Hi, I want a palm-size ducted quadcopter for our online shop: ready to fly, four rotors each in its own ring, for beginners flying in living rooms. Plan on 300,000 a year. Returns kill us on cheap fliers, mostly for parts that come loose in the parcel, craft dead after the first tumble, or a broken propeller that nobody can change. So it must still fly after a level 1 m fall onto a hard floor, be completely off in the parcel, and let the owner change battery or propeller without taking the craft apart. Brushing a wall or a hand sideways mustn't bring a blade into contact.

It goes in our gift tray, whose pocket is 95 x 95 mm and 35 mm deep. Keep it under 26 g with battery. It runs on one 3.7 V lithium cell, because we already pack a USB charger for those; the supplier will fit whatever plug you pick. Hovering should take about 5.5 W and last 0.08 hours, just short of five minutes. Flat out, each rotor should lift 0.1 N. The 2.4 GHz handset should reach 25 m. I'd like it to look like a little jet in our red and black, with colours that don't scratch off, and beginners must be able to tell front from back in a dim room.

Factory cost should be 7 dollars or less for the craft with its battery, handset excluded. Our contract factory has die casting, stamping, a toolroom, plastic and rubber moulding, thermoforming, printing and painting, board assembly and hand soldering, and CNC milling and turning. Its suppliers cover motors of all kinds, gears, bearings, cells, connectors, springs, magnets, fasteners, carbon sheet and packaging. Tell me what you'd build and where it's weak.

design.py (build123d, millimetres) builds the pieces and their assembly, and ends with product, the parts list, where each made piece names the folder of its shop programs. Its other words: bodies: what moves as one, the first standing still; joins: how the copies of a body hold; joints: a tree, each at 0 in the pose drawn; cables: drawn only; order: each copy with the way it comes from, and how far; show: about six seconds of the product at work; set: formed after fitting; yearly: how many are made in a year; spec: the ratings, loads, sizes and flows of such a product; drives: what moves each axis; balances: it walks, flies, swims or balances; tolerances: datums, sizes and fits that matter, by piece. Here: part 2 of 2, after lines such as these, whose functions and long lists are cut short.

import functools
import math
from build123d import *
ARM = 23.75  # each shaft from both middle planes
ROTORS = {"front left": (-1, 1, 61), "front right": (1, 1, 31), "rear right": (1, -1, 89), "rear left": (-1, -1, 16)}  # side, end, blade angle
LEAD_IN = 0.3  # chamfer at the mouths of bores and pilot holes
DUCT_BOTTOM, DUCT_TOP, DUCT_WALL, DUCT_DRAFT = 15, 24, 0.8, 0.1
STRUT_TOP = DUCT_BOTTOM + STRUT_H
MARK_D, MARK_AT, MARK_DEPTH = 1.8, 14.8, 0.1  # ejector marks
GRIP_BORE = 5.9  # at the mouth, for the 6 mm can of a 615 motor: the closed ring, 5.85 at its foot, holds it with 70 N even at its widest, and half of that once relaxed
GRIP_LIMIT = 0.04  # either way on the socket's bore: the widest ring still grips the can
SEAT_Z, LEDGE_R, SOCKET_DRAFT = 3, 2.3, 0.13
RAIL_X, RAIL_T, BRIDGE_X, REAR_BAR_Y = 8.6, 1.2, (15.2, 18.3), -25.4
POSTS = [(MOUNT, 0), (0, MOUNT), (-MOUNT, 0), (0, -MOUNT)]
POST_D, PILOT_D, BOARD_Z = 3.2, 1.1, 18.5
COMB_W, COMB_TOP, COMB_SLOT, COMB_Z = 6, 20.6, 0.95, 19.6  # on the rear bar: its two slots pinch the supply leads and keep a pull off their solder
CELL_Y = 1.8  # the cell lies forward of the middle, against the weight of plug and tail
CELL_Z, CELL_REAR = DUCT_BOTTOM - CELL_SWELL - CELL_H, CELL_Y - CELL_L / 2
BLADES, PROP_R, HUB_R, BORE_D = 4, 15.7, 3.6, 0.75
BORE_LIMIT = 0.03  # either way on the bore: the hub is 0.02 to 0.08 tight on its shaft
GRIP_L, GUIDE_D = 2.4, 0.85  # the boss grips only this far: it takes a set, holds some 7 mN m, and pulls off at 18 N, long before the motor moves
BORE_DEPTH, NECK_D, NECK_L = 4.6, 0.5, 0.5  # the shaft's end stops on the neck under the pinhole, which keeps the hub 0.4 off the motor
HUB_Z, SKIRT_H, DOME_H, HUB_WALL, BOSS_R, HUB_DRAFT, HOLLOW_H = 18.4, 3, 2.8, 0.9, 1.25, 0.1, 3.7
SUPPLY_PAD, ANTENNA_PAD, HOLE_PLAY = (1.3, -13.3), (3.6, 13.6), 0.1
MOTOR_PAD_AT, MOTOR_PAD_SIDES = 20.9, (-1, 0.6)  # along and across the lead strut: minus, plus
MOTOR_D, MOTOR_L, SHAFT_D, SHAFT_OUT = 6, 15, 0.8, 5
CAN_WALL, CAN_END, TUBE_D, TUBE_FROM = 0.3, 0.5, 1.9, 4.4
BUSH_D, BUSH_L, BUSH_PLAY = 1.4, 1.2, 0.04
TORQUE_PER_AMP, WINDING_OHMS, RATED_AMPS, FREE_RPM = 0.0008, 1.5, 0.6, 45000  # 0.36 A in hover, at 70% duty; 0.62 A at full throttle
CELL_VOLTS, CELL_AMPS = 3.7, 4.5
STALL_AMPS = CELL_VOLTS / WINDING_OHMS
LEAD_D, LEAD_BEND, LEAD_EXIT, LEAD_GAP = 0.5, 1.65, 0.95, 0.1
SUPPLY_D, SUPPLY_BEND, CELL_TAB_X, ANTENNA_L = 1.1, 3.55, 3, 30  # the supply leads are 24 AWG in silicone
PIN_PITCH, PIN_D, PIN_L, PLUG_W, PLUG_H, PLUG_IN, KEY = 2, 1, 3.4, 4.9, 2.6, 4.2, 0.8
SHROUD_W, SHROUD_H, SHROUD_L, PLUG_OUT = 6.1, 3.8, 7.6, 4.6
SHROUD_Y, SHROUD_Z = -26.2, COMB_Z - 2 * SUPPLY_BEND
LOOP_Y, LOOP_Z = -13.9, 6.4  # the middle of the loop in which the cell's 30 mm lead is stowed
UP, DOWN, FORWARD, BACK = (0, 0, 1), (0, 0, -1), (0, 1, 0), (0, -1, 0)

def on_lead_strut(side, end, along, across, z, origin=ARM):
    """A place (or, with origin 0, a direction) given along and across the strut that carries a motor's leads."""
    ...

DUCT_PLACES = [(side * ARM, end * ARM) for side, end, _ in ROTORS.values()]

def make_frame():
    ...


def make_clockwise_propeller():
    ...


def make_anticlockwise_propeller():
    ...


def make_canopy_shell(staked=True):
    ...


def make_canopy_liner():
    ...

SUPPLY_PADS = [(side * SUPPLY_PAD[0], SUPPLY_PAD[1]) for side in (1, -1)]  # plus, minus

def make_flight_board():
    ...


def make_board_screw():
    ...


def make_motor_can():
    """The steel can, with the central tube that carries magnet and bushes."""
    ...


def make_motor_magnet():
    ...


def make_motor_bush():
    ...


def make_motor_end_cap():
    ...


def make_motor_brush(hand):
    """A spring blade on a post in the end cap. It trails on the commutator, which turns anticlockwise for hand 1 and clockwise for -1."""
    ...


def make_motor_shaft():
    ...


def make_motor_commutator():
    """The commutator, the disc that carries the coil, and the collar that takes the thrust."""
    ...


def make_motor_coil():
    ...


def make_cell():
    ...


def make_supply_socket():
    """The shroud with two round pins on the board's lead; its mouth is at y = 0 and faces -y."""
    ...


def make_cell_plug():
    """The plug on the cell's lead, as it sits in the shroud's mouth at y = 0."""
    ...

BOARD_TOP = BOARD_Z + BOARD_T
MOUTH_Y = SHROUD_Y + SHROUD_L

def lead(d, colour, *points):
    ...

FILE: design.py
def motor_lead(side, end, pole, colour):
    """Out of the end cap, up the socket, through the hook, under strut and duct wall, up into the board."""
    at = functools.partial(on_lead_strut, side, end)
    out = at(1, 0, 0, origin=0)
    across, pad = (pole - 0.5) * (LEAD_D + LEAD_GAP), MOTOR_PAD_SIDES[pole]
    hooked, riser, under = across + (LEAD_D + LEAD_GAP) / 2, LEAD_EXIT + 2 * LEAD_BEND, DUCT_BOTTOM - LEAD_D / 2 - LEAD_GAP
    return lead(LEAD_D, colour, (at(LEAD_EXIT, across, SEAT_Z), DOWN), (at(LEAD_EXIT + LEAD_BEND, across, SEAT_Z - LEAD_BEND), out), (at(riser, across, SEAT_Z), UP),
                (at(riser, hooked, under - LEAD_BEND), UP), (at(riser + LEAD_BEND, hooked, under), out), (at(MARK_AT, hooked, under), out),
                (at(MOTOR_PAD_AT - LEAD_BEND, pad, under), out), (at(MOTOR_PAD_AT, pad, under + LEAD_BEND), UP), (at(MOTOR_PAD_AT, pad, BOARD_TOP), UP))


def board_lead(pad, colour):
    """Up out of the board, back under the tail, through the comb and down into the shroud. Unplugged, it swings back out of the cell's way."""
    (x, y), pin = pad, math.copysign(PIN_PITCH / 2, pad[0])
    return lead(SUPPLY_D, colour, ((x, y, BOARD_Z), UP), ((x, y, BOARD_TOP), UP), ((x, y - SUPPLY_BEND, BOARD_TOP + SUPPLY_BEND), BACK), ((x, REAR_BAR_Y, COMB_Z), BACK),
                ((x, SHROUD_Y, COMB_Z), BACK), ((x, SHROUD_Y - SUPPLY_BEND, COMB_Z - SUPPLY_BEND), DOWN), ((pin, SHROUD_Y, SHROUD_Z), FORWARD))


def cell_lead(side, colour):
    """From a tab at the cell's rear, once round under the tail, and into its plug. The loop lets the pair be drawn out and gripped."""
    tab, pin, r = side * CELL_TAB_X, side * PIN_PITCH / 2, SUPPLY_BEND
    drift = (pin - tab) / 3  # inward, in each quarter of the loop
    return lead(SUPPLY_D, colour, ((tab, CELL_REAR, LOOP_Z + r), BACK), ((tab, LOOP_Y, LOOP_Z + r), BACK), ((tab + drift, LOOP_Y - r, LOOP_Z), DOWN),
                ((pin - drift, LOOP_Y, LOOP_Z - r), FORWARD), ((pin, LOOP_Y + r, LOOP_Z), UP), ((pin, LOOP_Y + r, SHROUD_Z - r), UP), ((pin, MOUTH_Y + PLUG_OUT, SHROUD_Z), BACK))


def antenna():
    """A quarter-wave wire that lies back under the cockpit."""
    (x, y), z = ANTENNA_PAD, BOARD_TOP + 2 * LEAD_BEND
    return lead(LEAD_D, "white", ((x, y, BOARD_Z), UP), ((x, y, z - LEAD_BEND), UP), ((x, y - LEAD_BEND, z), BACK), ((x / 2, y - ANTENNA_L + 3 * LEAD_BEND, z), BACK))


if __name__ == "__main__":
    motors = [Location((side * ARM, end * ARM, SEAT_Z)) for side, end, _ in ROTORS.values()]
    hubs = [Location((side * ARM, end * ARM, HUB_Z), (0, 0, angle)) for side, end, angle in ROTORS.values()]
    clockwise, anticlockwise, screw = make_clockwise_propeller(), make_anticlockwise_propeller(), make_board_screw()
    can, magnet, bush, end_cap = make_motor_can(), make_motor_magnet(), make_motor_bush(), make_motor_end_cap()
    brush, anticlockwise_brush = make_motor_brush(-1), make_motor_brush(1)
    shaft, commutator, coil = make_motor_shaft(), make_motor_commutator(), make_motor_coil()
    bushes, brushes = [Pos(0, 0, z) for z in (TUBE_FROM, MOTOR_L - BUSH_L)], [Rot(0, 0, angle) for angle in (0, 180)]
    assembly = Compound(children=[
        Location((0, 0, 0)) * make_frame(),  # Frame-1
        Location((0, 0, 0)) * make_canopy_shell(),  # Canopy shell-1
        Location((0, 0, 0)) * make_canopy_liner(),  # Canopy liner-1
        *[hub * clockwise for hub in hubs[::2]],  # Clockwise propeller
        *[hub * anticlockwise for hub in hubs[1::2]],  # Anticlockwise propeller
        Location((0, 0, BOARD_Z)) * make_flight_board(),  # Flight board-1
        *[Location((x, y, BOARD_TOP)) * screw for x, y in POSTS],  # Board screw
        *[motor * can for motor in motors[::2]],  # Motor can
        *[motor * magnet for motor in motors[::2]],  # Motor magnet
        *[motor * place * bush for motor in motors[::2] for place in bushes],  # Motor bush
        *[motor * end_cap for motor in motors[::2]],  # Motor end cap
        *[motor * place * brush for motor in motors[::2] for place in brushes],  # Motor brush
        *[motor * shaft for motor in motors[::2]],  # Motor shaft
        *[motor * commutator for motor in motors[::2]],  # Motor commutator
        *[motor * coil for motor in motors[::2]],  # Motor coil
        *[motor * can for motor in motors[1::2]],  # Anticlockwise motor can
        *[motor * magnet for motor in motors[1::2]],  # Anticlockwise motor magnet
        *[motor * place * bush for motor in motors[1::2] for place in bushes],  # Anticlockwise motor bush
        *[motor * end_cap for motor in motors[1::2]],  # Anticlockwise motor end cap
        *[motor * place * anticlockwise_brush for motor in motors[1::2] for place in brushes],  # Anticlockwise motor brush
        *[motor * shaft for motor in motors[1::2]],  # Anticlockwise motor shaft
        *[motor * commutator for motor in motors[1::2]],  # Anticlockwise motor commutator
        *[motor * coil for motor in motors[1::2]],  # Anticlockwise motor coil
        Location((0, CELL_Y, CELL_Z)) * make_cell(),  # Cell-1
        Location((0, MOUTH_Y, SHROUD_Z), (0, 0, 180)) * make_supply_socket(),  # Supply socket-1
        Location((0, MOUTH_Y, SHROUD_Z), (0, 0, 180)) * make_cell_plug(),  # Cell plug-1
    ])

MOTOR = f"coreless brushed DC motor 615, {CELL_VOLTS} V, {FREE_RPM} rpm, {WINDING_OHMS} ohm, {STALL_AMPS:.1f} A stalled"
MOTORS = {-1: ("Motor", f"clockwise {MOTOR}, red and blue leads"), 1: ("Anticlockwise motor", f"anticlockwise {MOTOR}, white and black leads")}
MOTOR_PARTS = {
    "can": {"material": "steel DC01", "finish": "nickel steel", "grams": 0.75},
    "magnet": {"material": "neodymium magnet", "finish": "grey steel", "grams": 0.68},
    "bush": {"material": "sintered bronze", "finish": "bronze", "grams": 0.01},
    "end cap": {"material": "PA6-GF30", "finish": "black plastic", "grams": 0.05},
    "brush": {"material": "phosphor bronze", "finish": "brass", "grams": 0.003},
    "shaft": {"material": "stainless steel 420", "finish": "stainless steel", "grams": 0.07},
    "commutator": {"material": "PA6-GF30", "finish": "brass", "grams": 0.02},
    "coil": {"material": "copper", "finish": "copper", "grams": 0.22},
}
PLUG_PAIR = "BT2.0 two-pin plug and socket on leads, 1 mm bullet contacts, 9 A, 15 A in bursts"
NUMBERS = dict(zip(ROTORS, (1, 1, 2, 2)))  # each rotor's number among those of its own sense
PROPELLERS = dict(zip(ROTORS, ("Clockwise propeller-1", "Anticlockwise propeller-1", "Clockwise propeller-2", "Anticlockwise propeller-2")))
SENSE = {name: side * end for name, (side, end, _) in ROTORS.items()}  # 1: anticlockwise from above
LEAD_COLOURS = {-1: ("blue", "red"), 1: ("black", "white")}  # minus, plus


def motor_part(rotor, part, number=None):
    return f"{MOTORS[SENSE[rotor]][0]} {part}-{number or NUMBERS[rotor]}"


def armature(rotor):
    return [motor_part(rotor, part) for part in ("shaft", "commutator", "coil")]


def stator(rotor):
    pairs = [motor_part(rotor, part, 2 * NUMBERS[rotor] - k) for part in ("bush", "brush") for k in (1, 0)]
    return [motor_part(rotor, part) for part in ("can", "magnet", "end cap")] + pairs


def spin(turns):
    return {name: 360 * count for name, count in zip(ROTORS, turns)}


product = {
    "name": "Mini ducted quadcopter",
    "yearly": 300000,
    "pieces": {
        "Frame": {"folder": "frame", "material": "PP", "finish": "black plastic"},
        "Canopy shell": {"folder": "canopy_shell", "material": "ABS", "finish": "#ee2226 plastic", "set": True},
        "Canopy liner": {"folder": "canopy_liner", "material": "ABS", "finish": "black plastic"},
        "Clockwise propeller": {"folder": "clockwise_propeller", "material": "PP", "finish": "#ee2226 plastic"},
        "Anticlockwise propeller": {"folder": "anticlockwise_propeller", "material": "PP", "finish": "#ee2226 plastic"},
        "Flight board": {"folder": "flight_board", "material": "FR4", "finish": "green plastic"},
        "Board screw": {"bought": "TAPPING 1.4x4"},
        **{f"{name} {part}": {"bought": unit, **facts} for name, unit in MOTORS.values() for part, facts in MOTOR_PARTS.items()},
        "Cell": {"bought": "LiPo pouch cell, 3.7 V 150 mAh 30C, 23 x 15 x 7 over its protection circuit, on a 30 mm lead", "finish": "aluminium", "grams": 4.5},
        "Supply socket": {"bought": PLUG_PAIR, "material": "PA6", "finish": "white plastic", "grams": 0.2},
        "Cell plug": {"bought": PLUG_PAIR, "material": "PA6", "finish": "white plastic", "grams": 0.2},
    },
    "tolerances": {  # friction alone holds motors and propellers: their core pins are ground to size after the first shots
        "Frame": {"features": [{"at": [x + GRIP_BORE / 2, y, STRUT_TOP - 3 * LEAD_IN], "size": [-GRIP_LIMIT, GRIP_LIMIT]} for x, y in DUCT_PLACES]},
        **{name: {"features": [{"at": [BORE_D / 2, 0, BORE_DEPTH - GRIP_L / 2], "size": [-BORE_LIMIT, BORE_LIMIT]}]} for name in ("Clockwise propeller", "Anticlockwise propeller")},
    },
    "bodies": {"frame": ["Frame-1"], **{f"{name} rotor": [PROPELLERS[name], *armature(name)] for name in ROTORS}},
    "joins": [
        *[[motor_part(name, "can"), "Frame-1", "press"] for name in ROTORS],
        *[[PROPELLERS[name], motor_part(name, "shaft"), "press"] for name in ROTORS],
        ["Canopy shell-1", "Canopy liner-1", "stake"],
        ["Canopy shell-1", "Frame-1", "snap"],
        ["Cell-1", "Frame-1", "snap"],
    ],
    "joints": [{"name": name, "type": "hinge", "on": "frame", "moves": f"{name} rotor", "at": [side * ARM, end * ARM, SEAT_Z + MOTOR_L], "axis": [0, 0, SENSE[name]]}
               for name, (side, end, _) in ROTORS.items()],
    "drives": [{"joint": name, "by": [motor_part(name, "can"), motor_part(name, "shaft")], "rated": TORQUE_PER_AMP * RATED_AMPS, "peak": round(TORQUE_PER_AMP * STALL_AMPS, 5),
                "speed": FREE_RPM * 6, "brake": False} for name in ROTORS],
    "balances": True,
    # VBAT: the cell, 3.7 V, 4.5 A lasting, behind its own protection circuit; by its lead, the plug pair and the board's lead to J1.
    # It gives 1.5 A in hover, 2.5 A at full throttle and 4.4 A with one rotor jammed; START_DUTY keeps a start of all four under 4.5 A too.
    # On a full cell, at 4.2 V, U1 scales every duty by 3.7 / 4.2, which keeps these currents; it lets 85% of the charge be used.
    # The plug pair is rated 9 A, and 15 A in bursts: it bears even four stalled motors, 9.9 A. It is the only switch and cuts everything.
    # +3V0: regulator U4 on VBAT, 3.0 V, 40 mA, for controller U1, inertial sensor U2 and radio U3, all on the board.
    # Motors, front left to rear left: 2.5 A each when stalled, from VBAT through their two leads (J2 to J5) to the low-side switches Q1 to Q4 (5.7 A).
    # All are wired alike, red or white to plus: front left and rear right are clockwise motors, the other two anticlockwise ones.
    # U1 stops the motors when a jammed rotor makes the cell's voltage dip at the divider R1, R2.
    # Antenna: the wire in J6. Lights: D5 and D6 (blue, nose), D7 (red, tail), from U1. No brakes, encoders or stop button: a lost link stops the motors.
    "cables": [
        *[motor_lead(side, end, pole, LEAD_COLOURS[SENSE[name]][pole]) for name, (side, end, _) in ROTORS.items() for pole in (0, 1)],
        *[board_lead(pad, colour) for pad, colour in zip(SUPPLY_PADS, ("red", "black"))],
        cell_lead(1, "red"), cell_lead(-1, "black"), antenna(),
    ],
    "order": [
        {"put": ["Frame-1"]},
        *[{"put": stator(name) + armature(name), "from": UP, "travel": 25} for name in ROTORS],  # leads first; the socket's foot stands on the bench
        {"put": ["Flight board-1"], "from": UP, "travel": 15},
        {"put": [f"Board screw-{n}" for n in range(1, len(POSTS) + 1)], "from": UP, "travel": 25},  # then each motor lead is hooked, put up through its hole and soldered from above
        {"put": list(PROPELLERS.values()), "from": UP, "travel": 50},
        {"group": "canopy", "steps": [{"put": ["Canopy shell-1"]}, {"put": ["Canopy liner-1"], "from": DOWN, "travel": 12}]},
        {"put": ["@canopy"], "from": UP, "travel": 50},  # pressed on at the wing tips
        {"put": ["Cell-1"], "from": BACK, "travel": 60},
        {"put": ["Supply socket-1", "Cell plug-1"], "from": BACK, "travel": 75},  # the socket comes on the board's leads and the plug on the cell's; mated last
    ],
    "show": [
        {"light": True, "seconds": 0.5},
        {"move": spin((1, 1, 1, 1)), "seconds": 1.2},  # spool up
        {"move": spin((5, 5, 5, 5)), "seconds": 1.6, "steady": True},  # climb
        {"move": spin((7, 7, 9, 9)), "seconds": 1.4, "steady": True},  # pitch forward
        {"move": spin((11, 9, 13, 11)), "seconds": 1.4, "steady": True},  # yaw
    ],
    "spec": {"size": [85, 85, 30], "grams": 21.5, "volts": CELL_VOLTS, "watts": 5.5, "run_hours": 0.08,
             "loads": [{"on": copy, "newtons": 0.1, "way": UP, "at": [side * ARM, end * ARM, HUB_Z + SKIRT_H]} for copy, (side, end, _) in zip(PROPELLERS.values(), ROTORS.values())]},  # full thrust
}
